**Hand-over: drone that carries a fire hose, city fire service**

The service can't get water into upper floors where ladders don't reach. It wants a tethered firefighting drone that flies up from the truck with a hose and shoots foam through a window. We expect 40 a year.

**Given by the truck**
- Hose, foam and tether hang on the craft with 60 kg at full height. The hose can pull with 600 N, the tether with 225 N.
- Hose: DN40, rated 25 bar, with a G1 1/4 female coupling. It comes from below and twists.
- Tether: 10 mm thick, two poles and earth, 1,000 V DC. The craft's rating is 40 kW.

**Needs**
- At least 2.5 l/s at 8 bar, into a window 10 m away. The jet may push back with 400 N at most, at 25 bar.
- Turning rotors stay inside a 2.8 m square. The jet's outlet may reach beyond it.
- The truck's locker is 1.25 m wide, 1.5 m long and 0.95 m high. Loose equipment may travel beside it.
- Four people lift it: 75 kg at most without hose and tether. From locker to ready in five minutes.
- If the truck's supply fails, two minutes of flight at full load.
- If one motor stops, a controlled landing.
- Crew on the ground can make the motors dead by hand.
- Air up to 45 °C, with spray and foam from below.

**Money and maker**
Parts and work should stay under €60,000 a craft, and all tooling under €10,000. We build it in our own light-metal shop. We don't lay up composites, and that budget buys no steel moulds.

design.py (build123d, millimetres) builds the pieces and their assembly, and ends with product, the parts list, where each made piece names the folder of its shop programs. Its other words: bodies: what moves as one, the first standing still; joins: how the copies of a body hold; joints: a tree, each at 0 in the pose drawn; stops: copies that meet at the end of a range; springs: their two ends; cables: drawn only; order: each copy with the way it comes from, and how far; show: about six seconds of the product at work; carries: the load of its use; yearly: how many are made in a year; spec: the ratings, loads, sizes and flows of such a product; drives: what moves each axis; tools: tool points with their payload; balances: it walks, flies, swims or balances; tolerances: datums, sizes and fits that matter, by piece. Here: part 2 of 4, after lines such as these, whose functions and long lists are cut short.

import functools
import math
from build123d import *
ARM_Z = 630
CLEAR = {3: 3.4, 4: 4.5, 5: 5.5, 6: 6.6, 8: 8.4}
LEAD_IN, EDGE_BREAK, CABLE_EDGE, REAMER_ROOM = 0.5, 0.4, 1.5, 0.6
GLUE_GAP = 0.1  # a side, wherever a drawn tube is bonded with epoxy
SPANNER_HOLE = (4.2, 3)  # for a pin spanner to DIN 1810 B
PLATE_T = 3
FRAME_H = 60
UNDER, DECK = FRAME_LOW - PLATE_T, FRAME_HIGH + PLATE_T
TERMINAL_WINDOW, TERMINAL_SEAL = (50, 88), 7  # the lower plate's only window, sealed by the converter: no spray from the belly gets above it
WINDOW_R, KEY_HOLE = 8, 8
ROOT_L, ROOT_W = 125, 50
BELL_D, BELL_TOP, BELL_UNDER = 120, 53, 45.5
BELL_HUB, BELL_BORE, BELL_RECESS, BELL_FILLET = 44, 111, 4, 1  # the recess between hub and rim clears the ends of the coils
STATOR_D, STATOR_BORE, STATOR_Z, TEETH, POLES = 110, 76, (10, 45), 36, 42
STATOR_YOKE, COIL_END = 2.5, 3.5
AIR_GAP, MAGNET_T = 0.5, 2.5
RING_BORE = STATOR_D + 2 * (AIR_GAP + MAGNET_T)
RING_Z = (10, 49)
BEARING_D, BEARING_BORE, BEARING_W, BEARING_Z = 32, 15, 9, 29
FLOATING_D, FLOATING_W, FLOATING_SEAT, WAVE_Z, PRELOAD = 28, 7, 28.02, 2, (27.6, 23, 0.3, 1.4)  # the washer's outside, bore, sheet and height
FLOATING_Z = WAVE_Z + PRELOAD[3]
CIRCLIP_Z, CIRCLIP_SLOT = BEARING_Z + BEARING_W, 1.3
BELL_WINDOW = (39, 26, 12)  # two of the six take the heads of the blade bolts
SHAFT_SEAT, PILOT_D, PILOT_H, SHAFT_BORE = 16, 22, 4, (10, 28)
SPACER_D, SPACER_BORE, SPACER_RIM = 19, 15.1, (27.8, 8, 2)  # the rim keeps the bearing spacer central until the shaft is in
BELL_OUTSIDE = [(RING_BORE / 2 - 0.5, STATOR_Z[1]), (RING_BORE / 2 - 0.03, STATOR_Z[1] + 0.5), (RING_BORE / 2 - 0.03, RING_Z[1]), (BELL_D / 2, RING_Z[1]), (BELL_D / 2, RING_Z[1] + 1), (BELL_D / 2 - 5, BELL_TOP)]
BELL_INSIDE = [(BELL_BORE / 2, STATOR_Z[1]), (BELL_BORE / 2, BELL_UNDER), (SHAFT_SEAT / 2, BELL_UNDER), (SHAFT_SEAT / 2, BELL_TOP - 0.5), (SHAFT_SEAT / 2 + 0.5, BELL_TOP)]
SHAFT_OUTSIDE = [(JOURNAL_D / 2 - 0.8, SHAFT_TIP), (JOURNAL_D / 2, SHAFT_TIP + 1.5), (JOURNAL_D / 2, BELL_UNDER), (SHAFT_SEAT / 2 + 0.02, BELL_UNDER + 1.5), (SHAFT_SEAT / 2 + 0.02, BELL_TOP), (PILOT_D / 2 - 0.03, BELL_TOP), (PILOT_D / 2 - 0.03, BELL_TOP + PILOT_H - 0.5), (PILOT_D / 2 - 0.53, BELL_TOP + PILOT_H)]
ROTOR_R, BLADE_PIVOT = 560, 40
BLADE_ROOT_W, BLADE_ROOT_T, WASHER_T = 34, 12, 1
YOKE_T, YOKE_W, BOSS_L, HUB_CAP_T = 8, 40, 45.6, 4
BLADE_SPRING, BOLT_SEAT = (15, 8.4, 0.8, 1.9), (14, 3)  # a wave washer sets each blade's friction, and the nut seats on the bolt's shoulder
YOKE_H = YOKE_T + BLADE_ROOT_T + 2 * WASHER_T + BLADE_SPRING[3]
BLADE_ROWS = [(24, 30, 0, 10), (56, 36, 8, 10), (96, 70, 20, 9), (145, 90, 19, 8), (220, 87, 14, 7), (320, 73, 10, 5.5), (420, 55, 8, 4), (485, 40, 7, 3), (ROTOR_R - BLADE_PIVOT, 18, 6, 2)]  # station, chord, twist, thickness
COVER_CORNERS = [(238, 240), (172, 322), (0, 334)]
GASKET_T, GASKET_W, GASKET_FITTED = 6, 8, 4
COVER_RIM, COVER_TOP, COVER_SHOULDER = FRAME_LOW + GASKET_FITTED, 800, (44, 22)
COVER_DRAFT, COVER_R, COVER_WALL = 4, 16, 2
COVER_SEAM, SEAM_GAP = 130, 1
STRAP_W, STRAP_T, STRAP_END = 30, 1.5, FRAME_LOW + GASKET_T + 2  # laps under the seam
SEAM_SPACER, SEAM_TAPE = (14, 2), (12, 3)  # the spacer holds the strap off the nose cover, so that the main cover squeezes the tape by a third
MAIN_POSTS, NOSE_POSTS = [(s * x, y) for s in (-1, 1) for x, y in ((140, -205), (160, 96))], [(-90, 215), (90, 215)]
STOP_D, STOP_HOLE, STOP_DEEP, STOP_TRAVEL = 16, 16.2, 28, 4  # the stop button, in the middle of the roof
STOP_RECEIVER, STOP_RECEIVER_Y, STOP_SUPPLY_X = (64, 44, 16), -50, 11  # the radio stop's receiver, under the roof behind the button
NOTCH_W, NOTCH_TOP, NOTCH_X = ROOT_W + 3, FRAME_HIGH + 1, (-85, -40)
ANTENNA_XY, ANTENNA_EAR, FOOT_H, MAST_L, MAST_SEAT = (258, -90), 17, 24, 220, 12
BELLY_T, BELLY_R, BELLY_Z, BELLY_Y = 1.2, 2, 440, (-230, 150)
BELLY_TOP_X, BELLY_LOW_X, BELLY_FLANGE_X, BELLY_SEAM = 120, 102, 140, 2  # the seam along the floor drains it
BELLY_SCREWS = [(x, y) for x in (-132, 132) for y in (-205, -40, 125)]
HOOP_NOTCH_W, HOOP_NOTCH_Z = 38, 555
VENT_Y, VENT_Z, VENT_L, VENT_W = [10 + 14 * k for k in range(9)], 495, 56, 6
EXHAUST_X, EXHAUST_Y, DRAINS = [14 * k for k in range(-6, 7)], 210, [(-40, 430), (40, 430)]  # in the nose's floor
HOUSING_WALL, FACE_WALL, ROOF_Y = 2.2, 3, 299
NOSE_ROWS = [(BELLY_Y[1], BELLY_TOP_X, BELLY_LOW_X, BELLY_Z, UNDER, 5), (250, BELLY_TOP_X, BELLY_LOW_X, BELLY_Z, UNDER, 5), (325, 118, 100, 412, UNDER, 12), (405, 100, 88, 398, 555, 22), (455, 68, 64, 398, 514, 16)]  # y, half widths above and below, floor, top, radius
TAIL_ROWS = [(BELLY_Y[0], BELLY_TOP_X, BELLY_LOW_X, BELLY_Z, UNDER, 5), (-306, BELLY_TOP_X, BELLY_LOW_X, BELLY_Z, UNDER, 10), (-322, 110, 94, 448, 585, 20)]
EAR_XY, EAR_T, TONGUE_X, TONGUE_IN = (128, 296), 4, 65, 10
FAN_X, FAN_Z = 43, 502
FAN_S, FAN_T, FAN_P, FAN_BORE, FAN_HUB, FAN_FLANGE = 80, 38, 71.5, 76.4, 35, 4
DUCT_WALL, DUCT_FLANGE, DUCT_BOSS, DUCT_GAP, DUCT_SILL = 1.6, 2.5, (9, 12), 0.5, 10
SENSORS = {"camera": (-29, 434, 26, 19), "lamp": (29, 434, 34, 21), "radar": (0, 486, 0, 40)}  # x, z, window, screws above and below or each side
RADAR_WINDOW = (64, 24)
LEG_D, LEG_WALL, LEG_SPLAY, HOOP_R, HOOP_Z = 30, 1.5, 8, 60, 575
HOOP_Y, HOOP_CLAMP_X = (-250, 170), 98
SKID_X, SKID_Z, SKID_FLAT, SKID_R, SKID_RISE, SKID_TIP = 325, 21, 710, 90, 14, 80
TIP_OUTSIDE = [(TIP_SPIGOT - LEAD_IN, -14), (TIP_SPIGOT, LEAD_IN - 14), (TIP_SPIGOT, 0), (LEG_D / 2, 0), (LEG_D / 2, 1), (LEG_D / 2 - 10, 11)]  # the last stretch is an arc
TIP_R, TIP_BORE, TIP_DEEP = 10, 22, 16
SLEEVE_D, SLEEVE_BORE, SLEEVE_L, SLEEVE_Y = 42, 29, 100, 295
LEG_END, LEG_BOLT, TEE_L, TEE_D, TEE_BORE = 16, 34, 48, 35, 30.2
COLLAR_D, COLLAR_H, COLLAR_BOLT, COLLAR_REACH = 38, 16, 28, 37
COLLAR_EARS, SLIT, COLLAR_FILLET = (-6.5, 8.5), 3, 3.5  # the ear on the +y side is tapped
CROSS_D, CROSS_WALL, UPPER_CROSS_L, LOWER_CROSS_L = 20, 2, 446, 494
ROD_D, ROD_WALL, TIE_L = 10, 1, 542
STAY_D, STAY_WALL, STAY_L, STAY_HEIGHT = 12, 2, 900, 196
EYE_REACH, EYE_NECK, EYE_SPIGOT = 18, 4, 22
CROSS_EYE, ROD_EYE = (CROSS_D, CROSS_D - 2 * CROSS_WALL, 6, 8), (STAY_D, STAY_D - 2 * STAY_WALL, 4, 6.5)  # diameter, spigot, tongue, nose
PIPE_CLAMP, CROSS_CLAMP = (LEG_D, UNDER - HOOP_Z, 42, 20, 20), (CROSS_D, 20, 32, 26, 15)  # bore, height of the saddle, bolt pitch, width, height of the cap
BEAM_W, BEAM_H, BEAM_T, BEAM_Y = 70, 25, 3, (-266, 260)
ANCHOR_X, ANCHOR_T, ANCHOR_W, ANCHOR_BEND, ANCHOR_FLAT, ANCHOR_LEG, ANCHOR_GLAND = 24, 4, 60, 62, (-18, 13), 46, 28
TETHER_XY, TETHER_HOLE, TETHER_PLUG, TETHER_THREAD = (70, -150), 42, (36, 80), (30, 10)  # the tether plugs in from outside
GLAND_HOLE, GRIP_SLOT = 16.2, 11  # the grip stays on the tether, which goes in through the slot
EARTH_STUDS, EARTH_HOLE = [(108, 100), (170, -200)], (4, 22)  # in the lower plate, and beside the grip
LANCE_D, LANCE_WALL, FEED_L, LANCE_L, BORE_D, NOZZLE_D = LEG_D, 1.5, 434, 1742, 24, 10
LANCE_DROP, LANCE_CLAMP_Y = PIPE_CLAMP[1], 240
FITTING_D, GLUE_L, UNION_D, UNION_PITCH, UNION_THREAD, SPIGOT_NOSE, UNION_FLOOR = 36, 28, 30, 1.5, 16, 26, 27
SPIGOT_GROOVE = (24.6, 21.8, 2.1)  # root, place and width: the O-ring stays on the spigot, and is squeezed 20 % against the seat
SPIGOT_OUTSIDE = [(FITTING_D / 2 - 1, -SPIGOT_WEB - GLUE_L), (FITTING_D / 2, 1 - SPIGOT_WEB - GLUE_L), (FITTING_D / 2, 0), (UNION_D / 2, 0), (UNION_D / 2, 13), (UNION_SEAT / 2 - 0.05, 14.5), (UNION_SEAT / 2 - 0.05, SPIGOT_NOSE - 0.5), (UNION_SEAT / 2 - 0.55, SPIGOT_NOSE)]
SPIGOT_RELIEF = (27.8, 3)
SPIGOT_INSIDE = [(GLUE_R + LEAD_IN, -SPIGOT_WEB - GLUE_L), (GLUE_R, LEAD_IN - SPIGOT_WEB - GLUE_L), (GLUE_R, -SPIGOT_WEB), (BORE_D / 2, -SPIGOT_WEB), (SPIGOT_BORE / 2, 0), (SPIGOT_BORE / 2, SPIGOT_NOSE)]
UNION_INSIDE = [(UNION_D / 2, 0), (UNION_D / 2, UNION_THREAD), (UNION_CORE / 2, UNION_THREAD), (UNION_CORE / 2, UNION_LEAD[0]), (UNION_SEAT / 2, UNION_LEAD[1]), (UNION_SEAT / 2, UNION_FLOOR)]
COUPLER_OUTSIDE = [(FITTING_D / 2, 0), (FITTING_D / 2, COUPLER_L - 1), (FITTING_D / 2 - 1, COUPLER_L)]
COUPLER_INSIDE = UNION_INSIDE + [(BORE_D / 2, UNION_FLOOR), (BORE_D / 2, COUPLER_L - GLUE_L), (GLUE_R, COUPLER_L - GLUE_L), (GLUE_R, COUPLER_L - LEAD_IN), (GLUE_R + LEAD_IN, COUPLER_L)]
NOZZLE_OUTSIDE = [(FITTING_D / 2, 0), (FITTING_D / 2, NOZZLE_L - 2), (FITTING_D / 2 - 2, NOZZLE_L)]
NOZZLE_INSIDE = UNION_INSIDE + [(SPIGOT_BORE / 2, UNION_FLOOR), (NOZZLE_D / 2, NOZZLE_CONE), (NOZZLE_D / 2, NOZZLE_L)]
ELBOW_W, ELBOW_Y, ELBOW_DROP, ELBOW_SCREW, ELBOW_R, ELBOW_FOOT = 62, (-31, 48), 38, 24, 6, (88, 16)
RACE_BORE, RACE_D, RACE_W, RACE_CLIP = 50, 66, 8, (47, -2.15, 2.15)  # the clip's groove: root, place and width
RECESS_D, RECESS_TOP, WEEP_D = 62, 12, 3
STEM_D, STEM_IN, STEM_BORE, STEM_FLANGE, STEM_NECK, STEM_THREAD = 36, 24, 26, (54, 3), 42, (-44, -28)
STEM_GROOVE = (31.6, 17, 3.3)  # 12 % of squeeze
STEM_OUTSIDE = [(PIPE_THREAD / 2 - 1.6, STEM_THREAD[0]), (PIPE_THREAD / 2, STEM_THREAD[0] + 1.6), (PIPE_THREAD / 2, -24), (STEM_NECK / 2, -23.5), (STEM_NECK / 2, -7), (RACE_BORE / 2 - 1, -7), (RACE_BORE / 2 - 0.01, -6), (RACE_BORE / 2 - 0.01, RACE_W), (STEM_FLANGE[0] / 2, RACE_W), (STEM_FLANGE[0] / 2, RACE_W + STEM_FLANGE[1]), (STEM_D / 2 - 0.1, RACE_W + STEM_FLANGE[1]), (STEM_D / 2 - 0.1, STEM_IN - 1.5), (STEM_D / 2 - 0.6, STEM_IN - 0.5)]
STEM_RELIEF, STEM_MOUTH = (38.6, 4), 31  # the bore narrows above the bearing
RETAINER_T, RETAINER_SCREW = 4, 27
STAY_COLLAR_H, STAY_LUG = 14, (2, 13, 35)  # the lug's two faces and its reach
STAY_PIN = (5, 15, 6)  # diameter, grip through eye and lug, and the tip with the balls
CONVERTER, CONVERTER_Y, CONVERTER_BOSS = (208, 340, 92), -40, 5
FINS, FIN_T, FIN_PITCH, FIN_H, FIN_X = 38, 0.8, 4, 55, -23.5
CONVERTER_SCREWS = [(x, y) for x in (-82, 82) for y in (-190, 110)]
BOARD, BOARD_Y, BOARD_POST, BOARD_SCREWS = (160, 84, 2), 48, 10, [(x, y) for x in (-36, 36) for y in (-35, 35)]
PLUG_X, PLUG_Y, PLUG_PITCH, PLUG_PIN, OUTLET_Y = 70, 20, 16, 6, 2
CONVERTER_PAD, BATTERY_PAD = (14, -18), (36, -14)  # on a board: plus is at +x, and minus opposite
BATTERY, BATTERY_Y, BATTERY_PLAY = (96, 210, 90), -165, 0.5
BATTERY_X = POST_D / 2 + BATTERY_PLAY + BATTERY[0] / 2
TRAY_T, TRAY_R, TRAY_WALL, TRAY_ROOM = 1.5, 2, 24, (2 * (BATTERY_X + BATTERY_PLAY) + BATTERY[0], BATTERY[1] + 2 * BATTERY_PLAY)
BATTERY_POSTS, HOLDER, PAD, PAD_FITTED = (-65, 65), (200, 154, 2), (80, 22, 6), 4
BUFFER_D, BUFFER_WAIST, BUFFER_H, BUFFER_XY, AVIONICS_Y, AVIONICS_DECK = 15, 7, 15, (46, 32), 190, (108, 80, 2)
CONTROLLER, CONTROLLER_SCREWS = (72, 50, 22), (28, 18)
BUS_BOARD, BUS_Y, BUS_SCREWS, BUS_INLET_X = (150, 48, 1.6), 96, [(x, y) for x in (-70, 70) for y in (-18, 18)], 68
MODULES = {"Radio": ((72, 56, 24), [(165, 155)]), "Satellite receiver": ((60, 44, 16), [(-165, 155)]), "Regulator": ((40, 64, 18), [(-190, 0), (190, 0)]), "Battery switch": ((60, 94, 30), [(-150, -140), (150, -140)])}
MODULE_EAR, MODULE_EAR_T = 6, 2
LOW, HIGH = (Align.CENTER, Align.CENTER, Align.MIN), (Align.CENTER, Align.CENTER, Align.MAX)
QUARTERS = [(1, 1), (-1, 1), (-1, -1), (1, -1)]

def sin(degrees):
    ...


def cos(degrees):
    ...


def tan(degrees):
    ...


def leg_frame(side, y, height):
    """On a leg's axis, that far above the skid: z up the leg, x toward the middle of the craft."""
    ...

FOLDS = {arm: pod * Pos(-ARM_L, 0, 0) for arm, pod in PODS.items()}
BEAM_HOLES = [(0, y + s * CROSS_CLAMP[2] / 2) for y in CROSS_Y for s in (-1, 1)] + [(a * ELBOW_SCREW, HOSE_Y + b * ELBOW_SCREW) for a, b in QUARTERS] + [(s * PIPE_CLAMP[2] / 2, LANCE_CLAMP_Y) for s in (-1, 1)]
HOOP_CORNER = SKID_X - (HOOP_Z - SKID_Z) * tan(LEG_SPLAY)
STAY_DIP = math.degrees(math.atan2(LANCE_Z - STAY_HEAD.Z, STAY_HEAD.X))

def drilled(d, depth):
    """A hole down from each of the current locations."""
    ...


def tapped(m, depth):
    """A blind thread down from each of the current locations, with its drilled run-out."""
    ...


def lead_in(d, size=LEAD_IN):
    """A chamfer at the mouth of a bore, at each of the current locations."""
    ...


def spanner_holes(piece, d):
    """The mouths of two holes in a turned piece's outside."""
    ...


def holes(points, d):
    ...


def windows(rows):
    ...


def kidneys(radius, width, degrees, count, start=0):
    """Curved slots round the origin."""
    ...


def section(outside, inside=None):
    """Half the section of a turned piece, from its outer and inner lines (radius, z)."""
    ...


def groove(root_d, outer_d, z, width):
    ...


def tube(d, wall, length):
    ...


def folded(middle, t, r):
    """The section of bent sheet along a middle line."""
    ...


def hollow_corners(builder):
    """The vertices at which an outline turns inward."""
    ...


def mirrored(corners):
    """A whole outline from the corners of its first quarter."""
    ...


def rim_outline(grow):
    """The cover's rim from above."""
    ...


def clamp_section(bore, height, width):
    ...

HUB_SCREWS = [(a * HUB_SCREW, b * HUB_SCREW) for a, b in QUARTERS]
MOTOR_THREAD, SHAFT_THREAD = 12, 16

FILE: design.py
def make_motor_bell():
    with BuildPart() as bell:
        revolve(section(BELL_OUTSIDE, BELL_INSIDE), Axis.Z)
        add(groove(BELL_HUB, BELL_BORE, BELL_UNDER, BELL_RECESS), mode=Mode.SUBTRACT)
        fillet(bell.faces().filter_by(Plane.XY).sort_by(Axis.Z)[-2].edges(), BELL_FILLET)
        extrude(Pos(0, 0, BELL_TOP) * kidneys(*BELL_WINDOW, 6), BELL_UNDER - BELL_TOP, mode=Mode.SUBTRACT)
        with Locations(*[(x, y, BELL_TOP) for x, y in HUB_SCREWS]):
            drilled(5, BELL_TOP - BELL_UNDER)
    return bell.part


def make_flux_ring():
    return tube(BELL_D, (BELL_D - RING_BORE) / 2, RING_Z[1] - RING_Z[0])


def make_motor_shaft():
    with BuildPart() as shaft:
        revolve(section(SHAFT_OUTSIDE), Axis.Z)
        with Locations(Pos(0, 0, SHAFT_OUTSIDE[0][1]) * Rot(180, 0, 0)):
            tapped(6, SHAFT_THREAD)
        with Locations((0, 0, SHAFT_OUTSIDE[-1][1])):
            drilled(*SHAFT_BORE)
    return shaft.part


BEARING_SPACER_L, BELL_SPACER_L = BEARING_Z - FLOATING_Z - FLOATING_W, BELL_UNDER - CIRCLIP_Z
SPACER_OUTSIDE = [(SPACER_D / 2, 0), (SPACER_D / 2, SPACER_RIM[1]), (SPACER_RIM[0] / 2, SPACER_RIM[1]), (SPACER_RIM[0] / 2, sum(SPACER_RIM[1:])), (SPACER_D / 2, sum(SPACER_RIM[1:])), (SPACER_D / 2, BEARING_SPACER_L)]
SPACER_INSIDE = [(SPACER_BORE / 2, 0), (SPACER_BORE / 2, BEARING_SPACER_L - LEAD_IN), (SPACER_BORE / 2 + LEAD_IN, BEARING_SPACER_L)]


def make_bearing_spacer():
    with BuildPart() as spacer:
        revolve(section(SPACER_OUTSIDE, SPACER_INSIDE), Axis.Z)
    return spacer.part


def make_bell_spacer():
    return tube(SPACER_D, (SPACER_D - SPACER_BORE) / 2, BELL_SPACER_L)


def make_stator_core():
    with BuildPart() as core:
        with BuildSketch(Plane.XY.offset(STATOR_Z[0])):
            Circle(STATOR_BORE / 2 + STATOR_YOKE)
            with PolarLocations(46.5, TEETH):
                Rectangle(14, 4)
            with PolarLocations(STATOR_D / 2 - 1.1, TEETH):
                Rectangle(1.9, 7.6)
            Circle(STATOR_BORE / 2, mode=Mode.SUBTRACT)
        extrude(amount=STATOR_Z[1] - STATOR_Z[0])
    return core.part


WINDING_UNDER = 5.5


def make_stator_winding():
    stack = STATOR_Z[1] - STATOR_Z[0]
    with BuildPart() as coil:
        with BuildSketch(Plane.YZ.offset(42)):
            with Locations((0, sum(STATOR_Z) / 2)):
                SlotOverall(stack + 2 * COIL_END, 7, rotation=90)
                Rectangle(4.1, stack + 0.1, mode=Mode.SUBTRACT)
        extrude(amount=10.6)
    with BuildPart() as winding:
        add(groove(82, 95, WINDING_UNDER, 2.5))  # the ring that joins the coils in three phases
        with PolarLocations(0, TEETH):
            add(coil.part)
    return winding.part


def make_magnet_ring():
    with BuildPart() as magnets:
        with BuildSketch(Plane.XY.offset(STATOR_Z[0])):
            Circle(RING_BORE / 2 - 0.03)
            Circle(STATOR_D / 2 + AIR_GAP, mode=Mode.SUBTRACT)
            with PolarLocations(STATOR_D / 2 + AIR_GAP, POLES):
                Rectangle(2 * MAGNET_T - 1, 1.2, mode=Mode.SUBTRACT)
        extrude(amount=STATOR_Z[1] - STATOR_Z[0])
    return magnets.part


def hub_plan():
    with BuildSketch() as plan:
        SlotCenterToCenter(2 * BLADE_PIVOT, YOKE_W)
    return plan.sketch


def make_hub_yoke():
    with BuildPart() as yoke:
        extrude(hub_plan(), YOKE_T)
        Box(BOSS_L, YOKE_W, YOKE_H, align=LOW)  # its ends stop the blades' fold
        with Locations(Rot(180, 0, 0)):
            drilled(PILOT_D, YOKE_H)
            lead_in(PILOT_D)
        with Locations(*[(x, y, YOKE_H) for x, y in HUB_SCREWS]):
            drilled(CLEAR[5], YOKE_H)
        with Locations(*[(s * BLADE_PIVOT, 0, YOKE_T) for s in (-1, 1)]):
            drilled(BOLT_D + 0.1, YOKE_T)
        with Locations(*[Pos(s * BLADE_PIVOT, 0) * Rot(180, 0, 0) for s in (-1, 1)]):
            drilled(*BOLT_SEAT)
    return yoke.part


def hub_cap_flat():
    with BuildSketch() as flat:
        add(hub_plan())
        holes(HUB_SCREWS, CLEAR[5])
        holes([(s * BLADE_PIVOT, 0) for s in (-1, 1)], BOLT_D + 0.2)
    return flat.sketch


def make_hub_cap():
    with BuildPart() as cap:
        extrude(hub_cap_flat(), HUB_CAP_T)
    return cap.part


def aerofoil(station, chord, twist, thickness, hand):
    """A cambered section whose leading edge is raised and points to +y (hand 1) or -y."""
    share = min((station - BLADE_ROWS[0][0]) / 70, 1)  # oval at the shank, a wing from 70 further out
    def point(angle):
        along = (1 + cos(angle)) / 2
        half = thickness / 2 * sin(angle) * (1 + share * 0.55 * cos(angle))
        y, z = chord * (along - 0.5 - 0.1 * share), half + share * 0.14 * chord * along * (1 - along)
        return station, hand * (y * cos(twist) - z * sin(twist)), y * sin(twist) + z * cos(twist)
    return Wire([Edge.make_spline([point(a) for a in range(start, start + 181, 20)]) for start in (0, 180)])


def blade(hand):
    with BuildPart() as piece:
        with BuildSketch():
            Circle(BLADE_ROOT_W / 2)
            Rectangle(32, BLADE_ROOT_W, align=(Align.MIN, Align.CENTER))
            Circle(BOLT_D / 2 + 0.05, mode=Mode.SUBTRACT)
        extrude(amount=BLADE_ROOT_T / 2, both=True)
        chamfer(piece.faces().sort_by(Axis.X)[-1].edges().filter_by(Axis.Z), 1.5)
        add(Solid.make_loft([aerofoil(*row, hand) for row in BLADE_ROWS]))
    return piece.part


def make_blade_ccw():
    return blade(1)


def make_blade_cw():
    return blade(-1)


# ---------------------------------------------------------------- covers and housings

def shoulder(inset):
    """The legs of the cover's bevel, along the roof and down the flank."""
    return [leg * (1 - 0.015 * inset) for leg in COVER_SHOULDER]


@functools.cache
def cover_body(inset):
    """The whole red shell as a solid that runs 10 past its rim, or the room inside it."""
    with BuildPart() as body:
        with BuildSketch(Plane.XY.offset(COVER_RIM - 10)):
            Polygon(*mirrored(COVER_CORNERS), align=None)
            offset(amount=10 * tan(COVER_DRAFT) - inset, kind=Kind.INTERSECTION)
        extrude(amount=COVER_TOP - inset - COVER_RIM + 10, taper=COVER_DRAFT)
        roof = body.faces().sort_by(Axis.Z)[-1]
        chamfer(roof.edges(), *shoulder(inset), reference=roof)
        fillet(body.edges().filter_by(lambda e: e.center().Z > COVER_RIM), COVER_R - inset)
    return body.part


def cover(side, posts):
    with BuildPart() as shell:
        add(cover_body(0))
        add(cover_body(COVER_WALL), mode=Mode.SUBTRACT)
        with Locations((0, COVER_SEAM + side * (250 + SEAM_GAP / 2), COVER_RIM)):
            Box(600, 500, 300, align=LOW, mode=Mode.INTERSECT)
        with Locations(*[fold * Pos(sum(NOTCH_X) / 2, 0, NOTCH_TOP - ARM_Z) for fold in FOLDS.values()]):
            Box(NOTCH_X[1] - NOTCH_X[0], NOTCH_W, FRAME_H + 10, align=HIGH, mode=Mode.SUBTRACT)
        with Locations(*[(x, y, COVER_TOP) for x, y in posts]):
            drilled(5, 2 * COVER_WALL)
        if side < 0:
            with Locations((0, 0, COVER_TOP)):
                drilled(STOP_HOLE, 2 * COVER_WALL)
    return shell.part


def make_main_cover():
    return cover(-1, MAIN_POSTS)


def make_nose_cover():
    return cover(1, NOSE_POSTS)


def strap_corners():
    """The inside of the cover at its seam, from the roof down the right flank."""
    roof, (along, down) = COVER_TOP - COVER_WALL, shoulder(COVER_WALL)
    flank = lambda z: (COVER_CORNERS[0][0] - COVER_WALL - (z - COVER_RIM) * tan(COVER_DRAFT), z)
    return [(flank(roof)[0] - along, roof), flank(roof - down * cos(COVER_DRAFT)), flank(STRAP_END)]


def seam_arch(inset, width, thickness):
    """A strip that follows the inside of the cover at that distance."""
    right = strap_corners()
    right += [(right[-1][0], STRAP_END - 10)]
    with BuildPart() as strip:
        with BuildSketch(Plane.XZ) as arch:
            Polygon(*right[::-1], *[(-x, z) for x, z in right], align=None)
            fillet(arch.vertices().filter_by(lambda v: v.Y > STRAP_END + 1), COVER_R - COVER_WALL)
            if inset:
                offset(amount=-inset)
            offset(amount=-thickness, mode=Mode.SUBTRACT)
            with Locations((0, STRAP_END)):
                Rectangle(3 * right[-1][0], 20, align=(Align.CENTER, Align.MAX), mode=Mode.SUBTRACT)
        extrude(amount=width / 2, both=True)
    return strip.part


def make_seam_spacer():
    return seam_arch(0, *SEAM_SPACER)


def make_seam_strap():
    return seam_arch(SEAM_SPACER[1], STRAP_W, STRAP_T)


def make_seam_tape():
    return seam_arch(SEAM_SPACER[1] - SEAM_TAPE[1], *SEAM_TAPE)


def gasket_flat(toward):
    """The stretch of the seal under the cover's rim that lies between two arm roots."""
    with BuildSketch() as ring:
        add(rim_outline(2))
        add(rim_outline(2 - GASKET_W), mode=Mode.SUBTRACT)
        with Locations(*[Pos(0, 0, -ARM_Z) * fold * Pos(sum(NOTCH_X) / 2, 0) for fold in FOLDS.values()]):
            Rectangle(NOTCH_X[1] - NOTCH_X[0], ROOT_W + 1, mode=Mode.SUBTRACT)
    return ring.sketch.faces().sort_by(toward)[-1]


def make_side_gasket():
    with BuildPart() as gasket:
        extrude(gasket_flat(Axis.X), GASKET_T, dir=(0, 0, 1))
    return gasket.part


def make_end_gasket():
    with BuildPart() as gasket:
        extrude(gasket_flat(Axis.Y), GASKET_T, dir=(0, 0, 1))
    return gasket.part


def terminal_gasket_flat():
    with BuildSketch() as flat:
        RectangleRounded(*[size + 2 * TERMINAL_SEAL for size in TERMINAL_WINDOW], WINDOW_R + TERMINAL_SEAL)
        windows([(0, 0, *TERMINAL_WINDOW)])
    return flat.sketch


def make_terminal_gasket():
    with BuildPart() as gasket:
        extrude(terminal_gasket_flat(), GASKET_T)
    return gasket.part


BELLY_HALF = [(BELLY_LOW_X - BELLY_T / 2, BELLY_Z + BELLY_T / 2), (BELLY_TOP_X - BELLY_T / 2, UNDER - BELLY_T / 2), (BELLY_FLANGE_X, UNDER - BELLY_T / 2)]
BELLY_LEAN = math.degrees(math.atan2(BELLY_HALF[1][0] - BELLY_HALF[0][0], BELLY_HALF[1][1] - BELLY_HALF[0][1]))
TONGUE_HOLES = [(s * TONGUE_X, y) for s in (-1, 1) for y in (BELLY_Y[0] + TONGUE_IN, BELLY_Y[1] - TONGUE_IN)]


def belly_wall(side, z):
    """On the middle of a side wall at that height: x along the craft, y up the wall."""
    up = Vector(side * sin(BELLY_LEAN), 0, cos(BELLY_LEAN))
    return Plane(Vector(side * BELLY_HALF[0][0], 0, BELLY_HALF[0][1]) + up * ((z - BELLY_HALF[0][1]) / cos(BELLY_LEAN)), x_dir=(0, 1, 0), z_dir=Vector(0, 1, 0).cross(up))


def belly_panel(side):
    with BuildPart() as panel:
        middle = [(side * x, z) for x, z in [(BELLY_SEAM / 2, BELLY_HALF[0][1]), *BELLY_HALF]]
        extrude(Plane.XZ.offset(-BELLY_Y[0]) * folded(middle, BELLY_T, BELLY_R), BELLY_Y[1] - BELLY_Y[0], dir=(0, 1, 0))
        along = panel.edges().filter_by(Axis.Y).group_by(Axis.X)
        chamfer([along[k].sort_by(Axis.Z)[0] for k in (0, -1)], EDGE_BREAK)  # under the seam and the flange; the ends butt on the housings
        with BuildSketch(belly_wall(side, VENT_Z)):
            with Locations(*[(y, 0) for y in VENT_Y]):
                SlotOverall(VENT_L, VENT_W, rotation=90)
        extrude(amount=BELLY_T, both=True, mode=Mode.SUBTRACT)
        walls = panel.faces().filter_by(lambda face: len(face.inner_wires()) == len(VENT_Y)).sort_by(Axis.X, reverse=side > 0)
        chamfer([edge for vent in walls[0].inner_wires() for edge in vent.edges()], EDGE_BREAK)
        with Locations(*[(x, y, UNDER) for x, y in BELLY_SCREWS if side * x > 0]):
            drilled(CLEAR[3], BELLY_T)
        with Locations(*[(x, y, BELLY_Z + BELLY_T) for x, y in TONGUE_HOLES if side * x > 0]):
            drilled(5, BELLY_T)
        if side > 0:
            with Locations(Pos(*TETHER_XY, BELLY_Z) * Rot(180, 0, 0)):
                drilled(TETHER_HOLE, BELLY_T)
                lead_in(TETHER_HOLE, EDGE_BREAK)
    return panel.part


def make_left_panel():
    return belly_panel(-1)


def make_right_panel():
    return belly_panel(1)


def housing_body(rows, wall):
    way = 1 if rows[-1][0] > 0 else -1
    with BuildPart() as body:
        for k, (y, top, low, z0, z1, r) in enumerate(rows):
            y -= way * FACE_WALL * (bool(wall) and k == len(rows) - 1)
            thick = wall * (1.25 if z1 < UNDER else 1)
            with BuildSketch(Plane.XZ.offset(-y)) as outline:
                Polygon((thick - low, z0 + thick), (low - thick, z0 + thick), (top - thick, z1 - thick), (thick - top, z1 - thick), align=None)
                fillet(outline.vertices(), r - thick)
        loft(ruled=True)
    return body.part


def housing(rows):
    """A shell that closes one end of the belly: two ears for the frame, and a tongue that lies on the panels' floor."""
    way, joint = (1 if rows[-1][0] > 0 else -1), rows[0][0]
    with BuildPart() as shell:
        add(housing_body(rows, 0))
        with Locations((0, way * EAR_XY[1], UNDER)):
            Box(2 * EAR_XY[0] + 14, 16, EAR_T, align=HIGH)
        add(housing_body(rows, HOUSING_WALL), mode=Mode.SUBTRACT)
        with Locations((0, joint, UNDER)):
            Box(2 * BELLY_TOP_X - 14, 2 * (ROOF_Y - way * joint), 2 * EAR_T, align=HIGH, mode=Mode.SUBTRACT)  # open under the frame plate
        with BuildSketch(Plane.YZ):  # the hoop passes here
            with Locations((joint, UNDER)):
                RectangleRounded(2 * abs(HOOP_Y[way > 0] - joint) + HOOP_NOTCH_W, 2 * (UNDER - HOOP_NOTCH_Z), 10)
        extrude(amount=BELLY_FLANGE_X, both=True, mode=Mode.SUBTRACT)
        with Locations((0, joint - way * 6, BELLY_Z + BELLY_T)):
            Box(2 * TONGUE_X + 20, 22, 3, align=LOW)
        with Locations((0, joint + way * 2.5, BELLY_Z + 0.5)):
            Box(2 * TONGUE_X + 20, 5, 2, align=LOW)
        with Locations(*[(s * TONGUE_X, joint - way * TONGUE_IN, BELLY_Z + BELLY_T + 11) for s in (-1, 1)]):
            Cylinder(5.5, 10, align=HIGH)
            drilled(3.3, 11)
        with Locations(*[(s * EAR_XY[0], way * EAR_XY[1], UNDER) for s in (-1, 1)]):
            drilled(CLEAR[4], EAR_T)
    return shell.part


def sensor_screws(name):
    x, z, window, reach = SENSORS[name]
    return [(x, z + s * reach) if window else (x + s * reach, z) for s in (-1, 1)]


def make_nose_housing():
    with BuildPart() as nose:
        add(housing(NOSE_ROWS))
        with BuildSketch(Plane.XZ.offset(-NOSE_ROWS[-1][0])):
            for name, (x, z, window, _) in SENSORS.items():
                with Locations((x, z)):
                    Circle(window / 2 + 0.4) if window else RectangleRounded(RADAR_WINDOW[0] + 0.8, RADAR_WINDOW[1] + 0.8, 4)
                with Locations(*sensor_screws(name)):
                    Circle(CLEAR[3] / 2)
        extrude(amount=FACE_WALL, mode=Mode.SUBTRACT)
        with BuildSketch(Plane.XY.offset(BELLY_Z)):
            with Locations(*[(x, EXHAUST_Y) for x in EXHAUST_X]):
                SlotOverall(VENT_L, VENT_W, rotation=90)
        extrude(amount=2 * HOUSING_WALL, mode=Mode.SUBTRACT)
        with Locations(*[(x, y, NOSE_ROWS[-1][3] + 2 * HOUSING_WALL) for x, y in DRAINS]):
            drilled(VENT_W, 2 * HOUSING_WALL)
    return nose.part


def make_tail_housing():
    with BuildPart() as tail:
        add(housing(TAIL_ROWS))
        for side in (-1, 1):
            wall = Plane.XZ.offset(-TAIL_ROWS[-1][0]).shift_origin((side * FAN_X, TAIL_ROWS[-1][0], FAN_Z))
            for radius in (17, 25, 33):  # the fan's grille
                extrude(wall * kidneys(radius, 5.5, 90 - 480 / radius, 4, 45), -FACE_WALL, mode=Mode.SUBTRACT)
            with Locations(*[wall * Pos(a * FAN_P / 2, b * FAN_P / 2) for a, b in QUARTERS]):
                drilled(CLEAR[4], FACE_WALL)
    return tail.part


FAN_SCREWS = [(side * FAN_X + a * FAN_P / 2, FAN_Z + b * FAN_P / 2) for side in (-1, 1) for a, b in QUARTERS]
FIN_TOP, FIN_PACK = UNDER - CONVERTER_BOSS - CONVERTER[2], (FINS - 1) * FIN_PITCH + FIN_T
DUCT_Y = (TAIL_ROWS[-1][0] + FACE_WALL + FAN_T, CONVERTER_Y - CONVERTER[1] / 2 - DUCT_GAP)


def duct_body(grow):
    with BuildPart() as body:
        with BuildSketch(Plane.XZ.offset(-DUCT_Y[0])):
            with Locations((0, FAN_Z)):
                RectangleRounded(2 * FAN_X + FAN_BORE + 2 * grow, FAN_BORE + 2 * grow, 30 + grow)
        with BuildSketch(Plane.XZ.offset(-DUCT_Y[1])):
            with Locations((FIN_X, FIN_TOP - (FIN_H - DUCT_SILL) / 2)):
                RectangleRounded(FIN_PACK + 2 * grow, FIN_H - DUCT_SILL + 2 * grow, 3 + grow)
        loft(ruled=True)
    return body.part


def make_air_duct():
    with BuildPart() as duct:
        add(duct_body(DUCT_WALL))
        with BuildSketch(Plane.XZ.offset(-DUCT_Y[0])):  # the flange for the fans
            with Locations((0, FAN_Z)):
                RectangleRounded(2 * FAN_X + FAN_S + 2, FAN_S + 2, 5)
        extrude(amount=-DUCT_FLANGE)
        with Locations((FIN_X, DUCT_Y[1] - DUCT_WALL / 2, FIN_TOP)):  # the sill shuts the fins below the mouth
            Box(FIN_PACK, DUCT_WALL, FIN_H, align=HIGH)
        add(duct_body(0), mode=Mode.SUBTRACT)
        with Locations(*[Pos(x, DUCT_Y[0], z) * Rot(90, 0, 0) for x, z in FAN_SCREWS]):
            Cylinder(DUCT_BOSS[0] / 2, DUCT_BOSS[1], align=HIGH)
            drilled(3.3, DUCT_BOSS[1])
    return duct.part


FOOT_THREAD = 12  # M12 x 1
FOOT_OUTSIDE = [(5.3, -12), (FOOT_THREAD / 2, -11.3), (FOOT_THREAD / 2, 0), (13, 0), (13, 6), (8, FOOT_H - 1), (7, FOOT_H)]
FOOT_INSIDE = [(3, -12), (3, FOOT_H - MAST_SEAT), (ROD_D / 2 + 0.05, FOOT_H - MAST_SEAT), (ROD_D / 2 + 0.05, FOOT_H)]
FOOT_RELIEF = (10.4, 2)


def make_antenna_foot():
    with BuildPart() as foot:
        revolve(section(FOOT_OUTSIDE, FOOT_INSIDE), Axis.Z)
        add(groove(FOOT_RELIEF[0], 14, -FOOT_RELIEF[1], FOOT_RELIEF[1]), mode=Mode.SUBTRACT)
    return foot.part


def make_antenna_mast():
    return tube(ROD_D, ROD_WALL, MAST_L)

# ---------------------------------------------------------------- landing gear

def bent_tube(corners, radius):
    with BuildPart() as piece:
        with BuildLine() as path:
            FilletPolyline(*corners, radius=radius)
        with BuildSketch(Plane(corners[0], z_dir=Vector(corners[1]) - Vector(corners[0]))):
            Circle(LEG_D / 2)
            Circle(LEG_D / 2 - LEG_WALL, mode=Mode.SUBTRACT)
        sweep(path=path.wire())
    return piece.part


HOOP_PATH = [tuple(leg_frame(-1, 0, LEG_END).position), (-HOOP_CORNER, 0, HOOP_Z), (HOOP_CORNER, 0, HOOP_Z), tuple(leg_frame(1, 0, LEG_END).position)]
SKID_CORNER = SKID_FLAT / 2 + SKID_R * tan(SKID_RISE / 2)
SKID_END = SKID_TIP + SKID_R * tan(SKID_RISE / 2)
SKID_PATH = [(0, s * (SKID_CORNER + out * SKID_END * cos(SKID_RISE)), out * SKID_END * sin(SKID_RISE)) for s, out in ((-1, 1), (-1, 0), (1, 0), (1, 1))]


def make_hoop():
    with BuildPart() as hoop:
        add(bent_tube(HOOP_PATH, HOOP_R))
        with Locations(*[leg_frame(side, 0, LEG_BOLT) * Rot(90, 0, 0) * Pos(0, 0, LEG_D) for side in (-1, 1)]):
            drilled(CLEAR[5], 2 * LEG_D)
    return hoop.part


def make_skid():
    return bent_tube(SKID_PATH, SKID_R)


TEE_START = 3


def make_skid_tee():
    with BuildPart() as tee:
        with Locations((0, 0, TEE_START)):
            add(tube(TEE_D, (TEE_D - TEE_BORE) / 2, TEE_L - TEE_START))
        Cylinder(LEG_D / 2, 2 * TEE_D, rotation=(90, 0, 0), mode=Mode.SUBTRACT)  # coped to the skid
        with Locations((0, 0, LEG_BOLT)):
            Cylinder(CLEAR[5] / 2, 2 * TEE_D, rotation=(90, 0, 0), mode=Mode.SUBTRACT)
    return tee.part


def make_skid_tip():
    with BuildPart() as tip:
        with BuildSketch(Plane.XZ):
            with BuildLine():
                Polyline(TIP_OUTSIDE[-1], (0, TIP_OUTSIDE[-1][1]), (0, TIP_OUTSIDE[0][1]), *TIP_OUTSIDE[:-1])
                RadiusArc(*TIP_OUTSIDE[-2:], -TIP_R)
            make_face()
        revolve(axis=Axis.Z)
        with Locations(Pos(0, 0, TIP_OUTSIDE[0][1]) * Rot(180, 0, 0)):
            drilled(TIP_BORE, TIP_DEEP)
    return tip.part


def make_skid_sleeve():
    return tube(SLEEVE_D, (SLEEVE_D - SLEEVE_BORE) / 2, SLEEVE_L)


CLAMP_EDGE = 7


def clamp_half(size, height, hole):
    bore, _, pitch, width, _ = size
    with BuildPart() as clamp:
        extrude(Plane.YZ * clamp_section(bore, height, pitch + 2 * CLAMP_EDGE), width / 2, both=True)
        with Locations(*[(0, s * pitch / 2, height) for s in (-1, 1)]):
            drilled(hole, height)
    return clamp.part


# A saddle is tapped right through: its own screws go in from the back, those of its cap from the front
def make_pipe_saddle():
    return clamp_half(PIPE_CLAMP, PIPE_CLAMP[1], 5)


def make_pipe_cap():
    return clamp_half(PIPE_CLAMP, PIPE_CLAMP[4], CLEAR[5])


def make_cross_saddle():
    return clamp_half(CROSS_CLAMP, CROSS_CLAMP[1], 5)


def make_cross_cap():
    return clamp_half(CROSS_CLAMP, CROSS_CLAMP[4], CLEAR[5])


def collar_plan():
    with BuildSketch() as plan:
        Circle(COLLAR_D / 2)
        with Locations((0, COLLAR_EARS[0])):
            Rectangle(COLLAR_REACH, COLLAR_EARS[1] - COLLAR_EARS[0], align=(Align.MIN, Align.MIN))
        fillet(plan.vertices().filter_by(lambda v: 0 < v.X < COLLAR_D / 2 - 0.5 and v.Y > 0), COLLAR_FILLET)
        fillet(plan.vertices().filter_by(lambda v: 0 < v.X < COLLAR_D / 2 - 0.5 and v.Y < 0), 1.5)
    return plan.sketch


def make_leg_collar():
    with BuildPart() as collar:
        extrude(collar_plan(), COLLAR_H / 2, both=True)
        Cylinder(LEG_D / 2, COLLAR_H, mode=Mode.SUBTRACT)
        with Locations((COLLAR_REACH, 0, 0)):
            Box(2 * COLLAR_REACH, SLIT, COLLAR_H, mode=Mode.SUBTRACT)
        with Locations(Pos(COLLAR_BOLT, COLLAR_EARS[0], 0) * Rot(90, 0, 0)):
            drilled(CLEAR[5], -COLLAR_EARS[0])
            drilled(5, COLLAR_EARS[1] - COLLAR_EARS[0])
    return collar.part


def stay_foot_plan():
    with BuildSketch() as plan:
        Circle(COLLAR_D / 2)
        with Locations((0, COLLAR_EARS[0])):
            Rectangle(COLLAR_REACH, STAY_LUG[1] - STAY_LUG[0], align=(Align.MIN, Align.MIN))
            Rectangle(COLLAR_REACH, COLLAR_EARS[1] - COLLAR_EARS[0], align=(Align.MAX, Align.MIN))
        fillet(hollow_corners(plan), COLLAR_FILLET)
    return plan.sketch


def make_stay_foot():
    """A leg collar with a plain lug for a stay's pin, and its clamping ears on the other side of the leg."""
    with BuildPart() as collar:
        extrude(stay_foot_plan(), COLLAR_H / 2, both=True)
        Cylinder(LEG_D / 2, COLLAR_H, mode=Mode.SUBTRACT)
        with Locations((-COLLAR_REACH, 0, 0)):
            Box(2 * COLLAR_REACH, SLIT, COLLAR_H, mode=Mode.SUBTRACT)
        with Locations(Pos(-COLLAR_BOLT, COLLAR_EARS[0], 0) * Rot(90, 0, 0)):
            drilled(CLEAR[5], -COLLAR_EARS[0])
            drilled(5, COLLAR_EARS[1] - COLLAR_EARS[0])
        with Locations(Pos(COLLAR_BOLT, COLLAR_EARS[0], 0) * Rot(90, 0, 0)):
            drilled(STAY_PIN[0] + 0.1, STAY_LUG[1] - STAY_LUG[0])
    return collar.part


def eye_outside(d, spigot, tongue, nose):
    r = spigot / 2 - GLUE_GAP
    return [(r - LEAD_IN, -EYE_REACH - EYE_SPIGOT), (r, LEAD_IN - EYE_REACH - EYE_SPIGOT), (r, -EYE_REACH), (d / 2, -EYE_REACH), (d / 2, nose - 2.5), (d / 2 - 2.5, nose)]


def eye(d, spigot, tongue, nose):
    """A plug for a tube's end, with a flat tongue whose bolt runs along y through the origin."""
    with BuildPart() as end:
        revolve(section(eye_outside(d, spigot, tongue, nose)), Axis.Z)
        with Locations(*[(0, s * (tongue + d) / 2, EYE_NECK - EYE_REACH) for s in (-1, 1)]):
            Box(2 * d, d, 2 * EYE_REACH, align=LOW, mode=Mode.SUBTRACT)
        Cylinder(CLEAR[5] / 2, 2 * d, rotation=(90, 0, 0), mode=Mode.SUBTRACT)
    return end.part


def make_cross_eye():
    return eye(*CROSS_EYE)


def make_rod_eye():
    return eye(*ROD_EYE)


def make_upper_cross_tube():
    return tube(CROSS_D, CROSS_WALL, UPPER_CROSS_L)


def make_lower_cross_tube():
    return tube(CROSS_D, CROSS_WALL, LOWER_CROSS_L)


def make_tie_rod():
    return tube(ROD_D, ROD_WALL, TIE_L)


def make_stay():
    return tube(STAY_D, STAY_WALL, STAY_L)


def make_load_beam():
    with BuildPart() as beam:
        with BuildSketch(Plane.XZ.offset(-BEAM_Y[0])):
            Rectangle(BEAM_W, BEAM_H, align=(Align.CENTER, Align.MIN))
            with Locations((0, BEAM_T)):
                Rectangle(BEAM_W - 2 * BEAM_T, BEAM_H, align=(Align.CENTER, Align.MIN), mode=Mode.SUBTRACT)
        extrude(amount=BEAM_Y[0] - BEAM_Y[1])
        chamfer(beam.edges() - beam.edges().filter_by(Axis.Y).group_by(Axis.Z)[1], EDGE_BREAK)  # all but the channel's inside corners
        with Locations(*[(x, y, BEAM_T) for x, y in BEAM_HOLES]):
            drilled(CLEAR[5], BEAM_T)
    return beam.part


ANCHOR_MIDDLE = [(ANCHOR_FLAT[1], -ANCHOR_T / 2), (ANCHOR_FLAT[0], -ANCHOR_T / 2), (ANCHOR_FLAT[0] - ANCHOR_LEG * cos(ANCHOR_BEND), -ANCHOR_T / 2 - ANCHOR_LEG * sin(ANCHOR_BEND))]
ANCHOR_FACE = Pos(ANCHOR_FLAT[0], 0, -ANCHOR_T / 2) * Rot(0, 180 - ANCHOR_BEND, 0) * Pos(ANCHOR_GLAND, 0, ANCHOR_T / 2)
ANCHOR_EARTH = ANCHOR_FACE * Pos(EARTH_HOLE)


def make_tether_anchor():
    with BuildPart() as anchor:
        extrude(Plane.XZ * folded(ANCHOR_MIDDLE, ANCHOR_T, ANCHOR_T), ANCHOR_W / 2, both=True)
        with Locations(*[(0, s * CROSS_CLAMP[2] / 2, 0) for s in (-1, 1)]):
            drilled(CLEAR[5], ANCHOR_T)
        with Locations(ANCHOR_FACE):
            drilled(GLAND_HOLE, ANCHOR_T)
            Box(GRIP_SLOT, ANCHOR_W, ANCHOR_T, align=(Align.CENTER, Align.MAX, Align.MAX), mode=Mode.SUBTRACT)
        with Locations(ANCHOR_EARTH):
            drilled(CLEAR[5], ANCHOR_T)
    return anchor.part


# ---------------------------------------------------------------- foam path

ELBOW_THREAD = 12
ELBOW_SCREWS, RETAINER_SCREWS = ([(a * reach, b * reach) for a, b in QUARTERS] for reach in (ELBOW_SCREW, RETAINER_SCREW))
ELBOW_RISE = BORE_D / 2 + 1
WEEP = Pos(0, -ELBOW_FOOT[0] / 2, RECESS_TOP - WEEP_D / 2 - 0.5 - ELBOW_DROP) * Rot(90, 0, 0)  # what passes the O-ring runs out here, not through the bearing


def elbow_plan():
    with BuildSketch() as plan:
        with Locations((0, sum(ELBOW_Y) / 2)):
            RectangleRounded(ELBOW_W, ELBOW_Y[1] - ELBOW_Y[0], ELBOW_R)
    return plan.sketch


def elbow_foot():
    with BuildSketch() as foot:
        add(elbow_plan())
        Circle(ELBOW_FOOT[0] / 2)
        fillet(hollow_corners(foot), 8.5)
    return foot.sketch


def make_elbow():
    """The origin is where the hose's axis meets the lance's."""
    with BuildPart() as elbow:
        extrude(Pos(0, 0, -ELBOW_DROP) * elbow_plan(), ELBOW_DROP + LANCE_DROP)
        extrude(Pos(0, 0, -ELBOW_DROP) * elbow_foot(), ELBOW_FOOT[1], dir=(0, 0, 1))
        with Locations(Pos(0, 0, -ELBOW_DROP) * Rot(180, 0, 0)):
            drilled(RACE_D + 0.02, RACE_W)
            drilled(RECESS_D, RECESS_TOP)
            drilled(STEM_D, STEM_IN)
            drilled(STEM_BORE, ELBOW_DROP + ELBOW_RISE)
        with Locations(Pos(0, 0, RECESS_TOP - ELBOW_DROP) * Rot(180, 0, 0)):
            Cone(STEM_D / 2, STEM_D / 2 + 1, 1.73, align=HIGH, mode=Mode.SUBTRACT)  # leads the O-ring in
        with Locations(WEEP):
            drilled(WEEP_D, (ELBOW_FOOT[0] - RECESS_D) / 2 + 2)
        port = Pos(0, ELBOW_Y[1], 0) * Rot(90, 0, 0)
        revolve(port * section(UNION_INSIDE), Axis.Y, mode=Mode.SUBTRACT)
        with Locations(port * Rot(180, 0, 0)):
            drilled(BORE_D, ELBOW_Y[1])
        with Locations(*[(x, y, LANCE_DROP) for x, y in ELBOW_SCREWS], *[Pos(x, y, -ELBOW_DROP) * Rot(180, 0, 0) for x, y in RETAINER_SCREWS]):
            tapped(5, ELBOW_THREAD)
    return elbow.part


STEM_INSIDE = [(STEM_MOUTH / 2 + LEAD_IN, STEM_THREAD[0]), (STEM_MOUTH / 2, STEM_THREAD[0] + LEAD_IN), (STEM_MOUTH / 2, RACE_W), (STEM_BORE / 2, RACE_W + 4), (STEM_BORE / 2, STEM_IN - 0.5)]


def make_swivel_stem():
    with BuildPart() as stem:
        revolve(section(STEM_OUTSIDE, STEM_INSIDE), Axis.Z)
        add(groove(STEM_RELIEF[0], 44, STEM_THREAD[1], STEM_RELIEF[1]), mode=Mode.SUBTRACT)
        for root_d, z, width in (STEM_GROOVE, RACE_CLIP):
            add(groove(root_d, STEM_FLANGE[0], z, width), mode=Mode.SUBTRACT)
        with Locations(*spanner_holes("stem", STEM_NECK)):
            drilled(*SPANNER_HOLE)
    return stem.part


def retainer_flat():
    with BuildSketch() as flat:
        Circle(ELBOW_FOOT[0] / 2)
        Circle(RECESS_D / 2, mode=Mode.SUBTRACT)
        holes(RETAINER_SCREWS, CLEAR[5])
    return flat.sketch


def make_swivel_retainer():
    with BuildPart() as retainer:
        extrude(retainer_flat(), RETAINER_T)
    return retainer.part


def make_spigot():
    with BuildPart() as spigot:
        revolve(section(SPIGOT_OUTSIDE, SPIGOT_INSIDE), Axis.Z)
        add(groove(SPIGOT_RELIEF[0], 32, 0, SPIGOT_RELIEF[1]), mode=Mode.SUBTRACT)
        add(groove(SPIGOT_GROOVE[0], 32, *SPIGOT_GROOVE[1:]), mode=Mode.SUBTRACT)
    return spigot.part


def make_lance_coupler():
    with BuildPart() as coupler:
        revolve(section(COUPLER_OUTSIDE, COUPLER_INSIDE), Axis.Z)
        with Locations(*spanner_holes("coupler", FITTING_D)):
            drilled(*SPANNER_HOLE)
    return coupler.part


def make_nozzle():
    with BuildPart() as nozzle:
        revolve(section(NOZZLE_OUTSIDE, NOZZLE_INSIDE), Axis.Z)
        with Locations(*spanner_holes("nozzle", FITTING_D)):
            drilled(*SPANNER_HOLE)
    return nozzle.part


def make_feed_pipe():
    return tube(LANCE_D, LANCE_WALL, FEED_L)


def make_lance():
    return tube(LANCE_D, LANCE_WALL, LANCE_L)


def stay_lug(side):
    """At a lug's pin, on the face that the stay's eye lies on: z out of that face."""
    return Rot(0, 0, 90 - side * (90 + STAY_DIP)) * Pos(COLLAR_BOLT, side * STAY_LUG[0], 0) * Rot(side * 90, 0, 0)


def stay_collar_plan():
    with BuildSketch() as plan:
        Circle(COLLAR_D / 2)
        with Locations(Rot(0, 0, 90) * Pos(0, COLLAR_EARS[0])):
            Rectangle(STAY_LUG[2], COLLAR_EARS[1] - COLLAR_EARS[0], align=(Align.MIN, Align.MIN))
        with Locations(*[Rot(0, 0, 90 - side * (90 + STAY_DIP)) * Pos(0, side * sum(STAY_LUG[:2]) / 2) for side in (-1, 1)]):
            Rectangle(STAY_LUG[2], STAY_LUG[1] - STAY_LUG[0], align=(Align.MIN, Align.CENTER))
        corners = hollow_corners(plan)
        under = sorted(corners, key=lambda v: v.Y)[:2]
        fillet([v for v in corners if v not in under], COLLAR_FILLET)
        fillet([plan.vertices().sort_by_distance(tuple(v))[0] for v in under], 1.5)
    return plan.sketch


def make_stay_collar():
    with BuildPart() as collar:
        extrude(stay_collar_plan(), STAY_COLLAR_H / 2, both=True)
        Cylinder(LANCE_D / 2, STAY_COLLAR_H, mode=Mode.SUBTRACT)
        with Locations((0, STAY_LUG[2], 0)):
            Box(SLIT, 2 * STAY_LUG[2], STAY_COLLAR_H, mode=Mode.SUBTRACT)
        with Locations(Pos(-COLLAR_EARS[0], COLLAR_BOLT, 0) * Rot(0, 90, 0)):
            drilled(CLEAR[5], -COLLAR_EARS[0])
            drilled(5, COLLAR_EARS[1] - COLLAR_EARS[0])
        with Locations(stay_lug(-1), stay_lug(1)):
            drilled(STAY_PIN[0] + 0.1, STAY_LUG[1] - STAY_LUG[0])
    return collar.part


# ---------------------------------------------------------------- supply and avionics

FEEDS = [(pole * x, y) for x, y in (CONVERTER_PAD, BATTERY_PAD) for pole in (1, -1)]
TERMINALS = [(a * CONVERTER_PAD[0], b * (BOARD_Y + CONVERTER_PAD[1])) for a, b in QUARTERS]


def make_distribution_board():
    with BuildPart() as board:
        with BuildSketch():
            RectangleRounded(*BOARD[:2], 4)
            holes(BOARD_SCREWS, 3.2)
            holes(FEEDS, CLEAR[8])
            holes([(a * PLUG_X, b * PLUG_Y + s * PLUG_PITCH / 2) for a, b in QUARTERS for s in (-1, 1)], PLUG_PIN)
        extrude(amount=BOARD[2])
    return board.part


def make_bus_board():
    with BuildPart() as board:
        with BuildSketch():
            RectangleRounded(*BUS_BOARD[:2], 4)
            holes(BUS_SCREWS, 3.2)
        extrude(amount=BUS_BOARD[2])
    return board.part


TRAY_FLOOR = [room - 2 * TRAY_R for room in TRAY_ROOM]
TRAY_FLANGE = [room - 16 for room in TRAY_ROOM]
TRAY_WINDOWS = [(s * BATTERY_X, 0, 60, 180) for s in (-1, 1)]


def make_battery_tray():
    with BuildPart() as tray:
        with BuildSketch():
            Rectangle(*TRAY_FLOOR)
            holes([(0, y) for y in BATTERY_POSTS], CLEAR[5])
            windows(TRAY_WINDOWS)
        extrude(amount=TRAY_T)
        for turn in (0, 90, 180, 270):
            k = turn // 90 % 2
            wall = TRAY_ROOM[k] / 2 + TRAY_T / 2
            flange = folded([(wall - 10, TRAY_T / 2), (wall, TRAY_T / 2), (wall, TRAY_WALL)], TRAY_T, TRAY_R)
            extrude(Rot(0, 0, turn) * (Plane.XZ * flange), TRAY_FLANGE[1 - k] / 2, both=True)
    return tray.part


def holder_flat():
    with BuildSketch() as flat:
        RectangleRounded(*HOLDER[:2], WINDOW_R)
        windows([(s * 52, 0, 72, 102) for s in (-1, 1)])
        holes([(0, y) for y in BATTERY_POSTS], CLEAR[5])
    return flat.sketch


def make_battery_holder():
    with BuildPart() as holder:
        extrude(holder_flat(), HOLDER[2])
    return holder.part


def pad_flat():
    with BuildSketch() as flat:
        RectangleRounded(*PAD[:2], 3)
    return flat.sketch


def make_battery_pad():
    with BuildPart() as pad:
        extrude(pad_flat(), PAD[2])
    return pad.part


def avionics_deck_flat():
    with BuildSketch() as flat:
        RectangleRounded(*AVIONICS_DECK[:2], WINDOW_R)
        windows([(0, 0, 40, 24)])
        holes([(a * BUFFER_XY[0], b * BUFFER_XY[1]) for a, b in QUARTERS], CLEAR[4])
        holes([(a * CONTROLLER_SCREWS[0], b * CONTROLLER_SCREWS[1]) for a, b in QUARTERS], CLEAR[3])
    return flat.sketch


def make_avionics_deck():
    with BuildPart() as deck:
        extrude(avionics_deck_flat(), AVIONICS_DECK[2])
    return deck.part


# ---------------------------------------------------------------- bought units

UNIT_THREAD = 7


TERMINAL_H, TERMINAL_THREAD = PLATE_T + BOARD_POST, 12


def make_converter():
    """The origin is the middle of the plane that its four bosses bear on."""
    under = FIN_TOP - UNDER
    with BuildPart() as unit:
        with BuildSketch(Plane.XY.offset(-CONVERTER_BOSS)):
            RectangleRounded(*CONVERTER[:2], 6)
        extrude(amount=-CONVERTER[2])
        with Locations((FIN_X, 0, under)):
            with GridLocations(FIN_PITCH, 1, FINS, 1):
                Box(FIN_T, CONVERTER[1], FIN_H, align=HIGH)
        with Locations((FIN_X, 0, under - FIN_H)):
            Box(FIN_PACK, CONVERTER[1], FIN_T, align=HIGH)  # the sheet that closes the channels
        with Locations(Pos(TETHER_XY[0], TETHER_XY[1] - CONVERTER_Y, under - FIN_H) * Rot(180, 0, 0)):
            Cylinder(TETHER_PLUG[0] / 2, FIN_H, align=HIGH)  # the tether's socket
            drilled(TETHER_THREAD[0], TETHER_THREAD[1] + 3)
        with Locations(*[(x, y - CONVERTER_Y, 0) for x, y in CONVERTER_SCREWS]):
            Cylinder(8, CONVERTER_BOSS, align=HIGH)
            drilled(5, 12)
        with BuildSketch(Plane.XY.offset(-CONVERTER_BOSS)):  # the plinth that the gasket lies on
            with Locations((0, -CONVERTER_Y)):
                RectangleRounded(*[size + 2 * TERMINAL_SEAL for size in TERMINAL_WINDOW], WINDOW_R + TERMINAL_SEAL)
        extrude(amount=CONVERTER_BOSS - GASKET_FITTED)
        with Locations(*[(x, y - CONVERTER_Y, TERMINAL_H) for x, y in TERMINALS]):
            Cylinder(8, TERMINAL_H + GASKET_FITTED, align=HIGH)  # sleeved output posts, on which the boards are bolted
            drilled(8, TERMINAL_THREAD)
    return unit.part


def make_tether_plug():
    """Its coupling nut is drawn as one with the body"""
    d, length = TETHER_PLUG
    with BuildPart() as plug:
        revolve(section([(7, -length), (8, 20 - length), (d / 2 - 3, 26 - length), (d / 2 - 3, -30), (d / 2, -28), (d / 2, 0), (TETHER_THREAD[0] / 2, 0), (TETHER_THREAD[0] / 2, TETHER_THREAD[1])]), Axis.Z)
    return plug.part


BATTERY_PLUG, BATTERY_PLUG_Z = 14, 62


def make_battery():
    with BuildPart() as pack:
        Box(*BATTERY, align=LOW)
        fillet(pack.edges(), 5)
        with Locations((BATTERY[0] / 2, 0, BATTERY_PLUG_Z)):
            Box(2 * BATTERY_PLUG, 44, 20)  # its keyed power plug
    return pack.part


def case(size, ears=True):
    with BuildPart() as unit:
        with BuildSketch():
            RectangleRounded(*size[:2], 4)
        extrude(amount=size[2])
        chamfer(unit.faces().sort_by(Axis.Z)[-1].edges(), 1.5)
        if ears:
            with BuildSketch():
                SlotOverall(size[0] + 4 * MODULE_EAR, 2 * MODULE_EAR)
                holes([(s * (size[0] / 2 + MODULE_EAR), 0) for s in (-1, 1)], CLEAR[3])
            extrude(amount=MODULE_EAR_T)
        with Locations((0, 0, 8)):
            Box(size[0] - 16, size[1] + 6, 8)  # a row of latched plugs on each side
    return unit.part


def make_flight_controller():
    with BuildPart() as unit:
        add(case(CONTROLLER, ears=False))
        with Locations(*[Pos(a * CONTROLLER_SCREWS[0], b * CONTROLLER_SCREWS[1]) * Rot(180, 0, 0) for a, b in QUARTERS]):
            drilled(3, UNIT_THREAD)
    return unit.part


def make_regulator():
    return case(MODULES["Regulator"][0])


def make_battery_switch():
    return case(MODULES["Battery switch"][0])


def make_stop_body():
    with BuildPart() as body:
        revolve(section([(7.7, -STOP_DEEP), (7.7, -10), (STOP_D / 2, -9.5), (STOP_D / 2, 0), (10, 0), (10, 5)]), Axis.Z)
        with Locations((0, 0, 5)):
            drilled(10.1, 12)
    return body.part


def make_stop_head():
    with BuildPart() as head:
        revolve(section([(5, -2), (5, 13), (14, 15), (15, 17), (15, 27)]), Axis.Z)
        fillet(head.edges().sort_by(Axis.Z)[-1], 7)
    return head.part


def make_stop_receiver():
    return case(STOP_RECEIVER, ears=False)


def make_satellite_receiver():
    return case(MODULES["Satellite receiver"][0])


def make_radio():
    size = MODULES["Radio"][0]
    with BuildPart() as unit:
        add(case(size))
        extrude(Pos(-8, 0, size[2]) * kidneys(13, 9, 40, 4), -3, mode=Mode.SUBTRACT)  # its fan's grille
        with Locations(*[(24, s * 18, size[2]) for s in (-1, 1)]):
            Cylinder(4, 60, align=LOW)  # aerials
    return unit.part


def make_antenna():
    with BuildPart() as puck:
        revolve(section([(8, -MAST_SEAT), (8, -2), (24, 0), (25, 2), (25, 16)]), Axis.Z)
        fillet(puck.edges().sort_by(Axis.Z)[-1], 8)
        drilled(ROD_D + 0.1, MAST_SEAT)
    return puck.part


def sensor(name, size):
    """A sealed unit behind the nose's face: z = 0 bears on the wall, and its window stands through it."""
    x, z, window, _ = SENSORS[name]
    with BuildPart() as unit:
        with BuildSketch():
            RectangleRounded(*size[:2], 4)
        extrude(amount=-size[2])
        with BuildSketch():
            Circle(window / 2) if window else RectangleRounded(*RADAR_WINDOW, 4)
        extrude(amount=FACE_WALL + 3)
        if window:
            with Locations((0, 0, FACE_WALL + 3)):
                drilled(window - 5, 2)
        with Locations(*[(u - x, v - z) for u, v in sensor_screws(name)]):
            drilled(3, UNIT_THREAD)
    return unit.part


SENSOR_SIZES = {"camera": (40, 46, 50), "lamp": (44, 50, 40), "radar": (90, 32, 22)}


def make_camera():
    return sensor("camera", SENSOR_SIZES["camera"])


def make_searchlight():
    return sensor("lamp", SENSOR_SIZES["lamp"])


def make_radar():
    return sensor("radar", SENSOR_SIZES["radar"])


PLUG = (52, 30, 14)


def make_power_plug():
    """The origin lies between the pins, and the wires leave along +x."""
    # a board socket and the plug that pulls out of it are drawn as one piece
    with BuildPart() as plug:
        with Locations((-PLUG_PIN, 0, 0)):
            Box(*PLUG, align=(Align.MIN, Align.CENTER, Align.MIN))
        chamfer(plug.edges().filter_by(Axis.X).group_by(Axis.Y)[0], 2.5)
        with Locations((21, 0, PLUG[2])):
            Box(0.8, PLUG[1], 1, mode=Mode.SUBTRACT)
    return plug.part
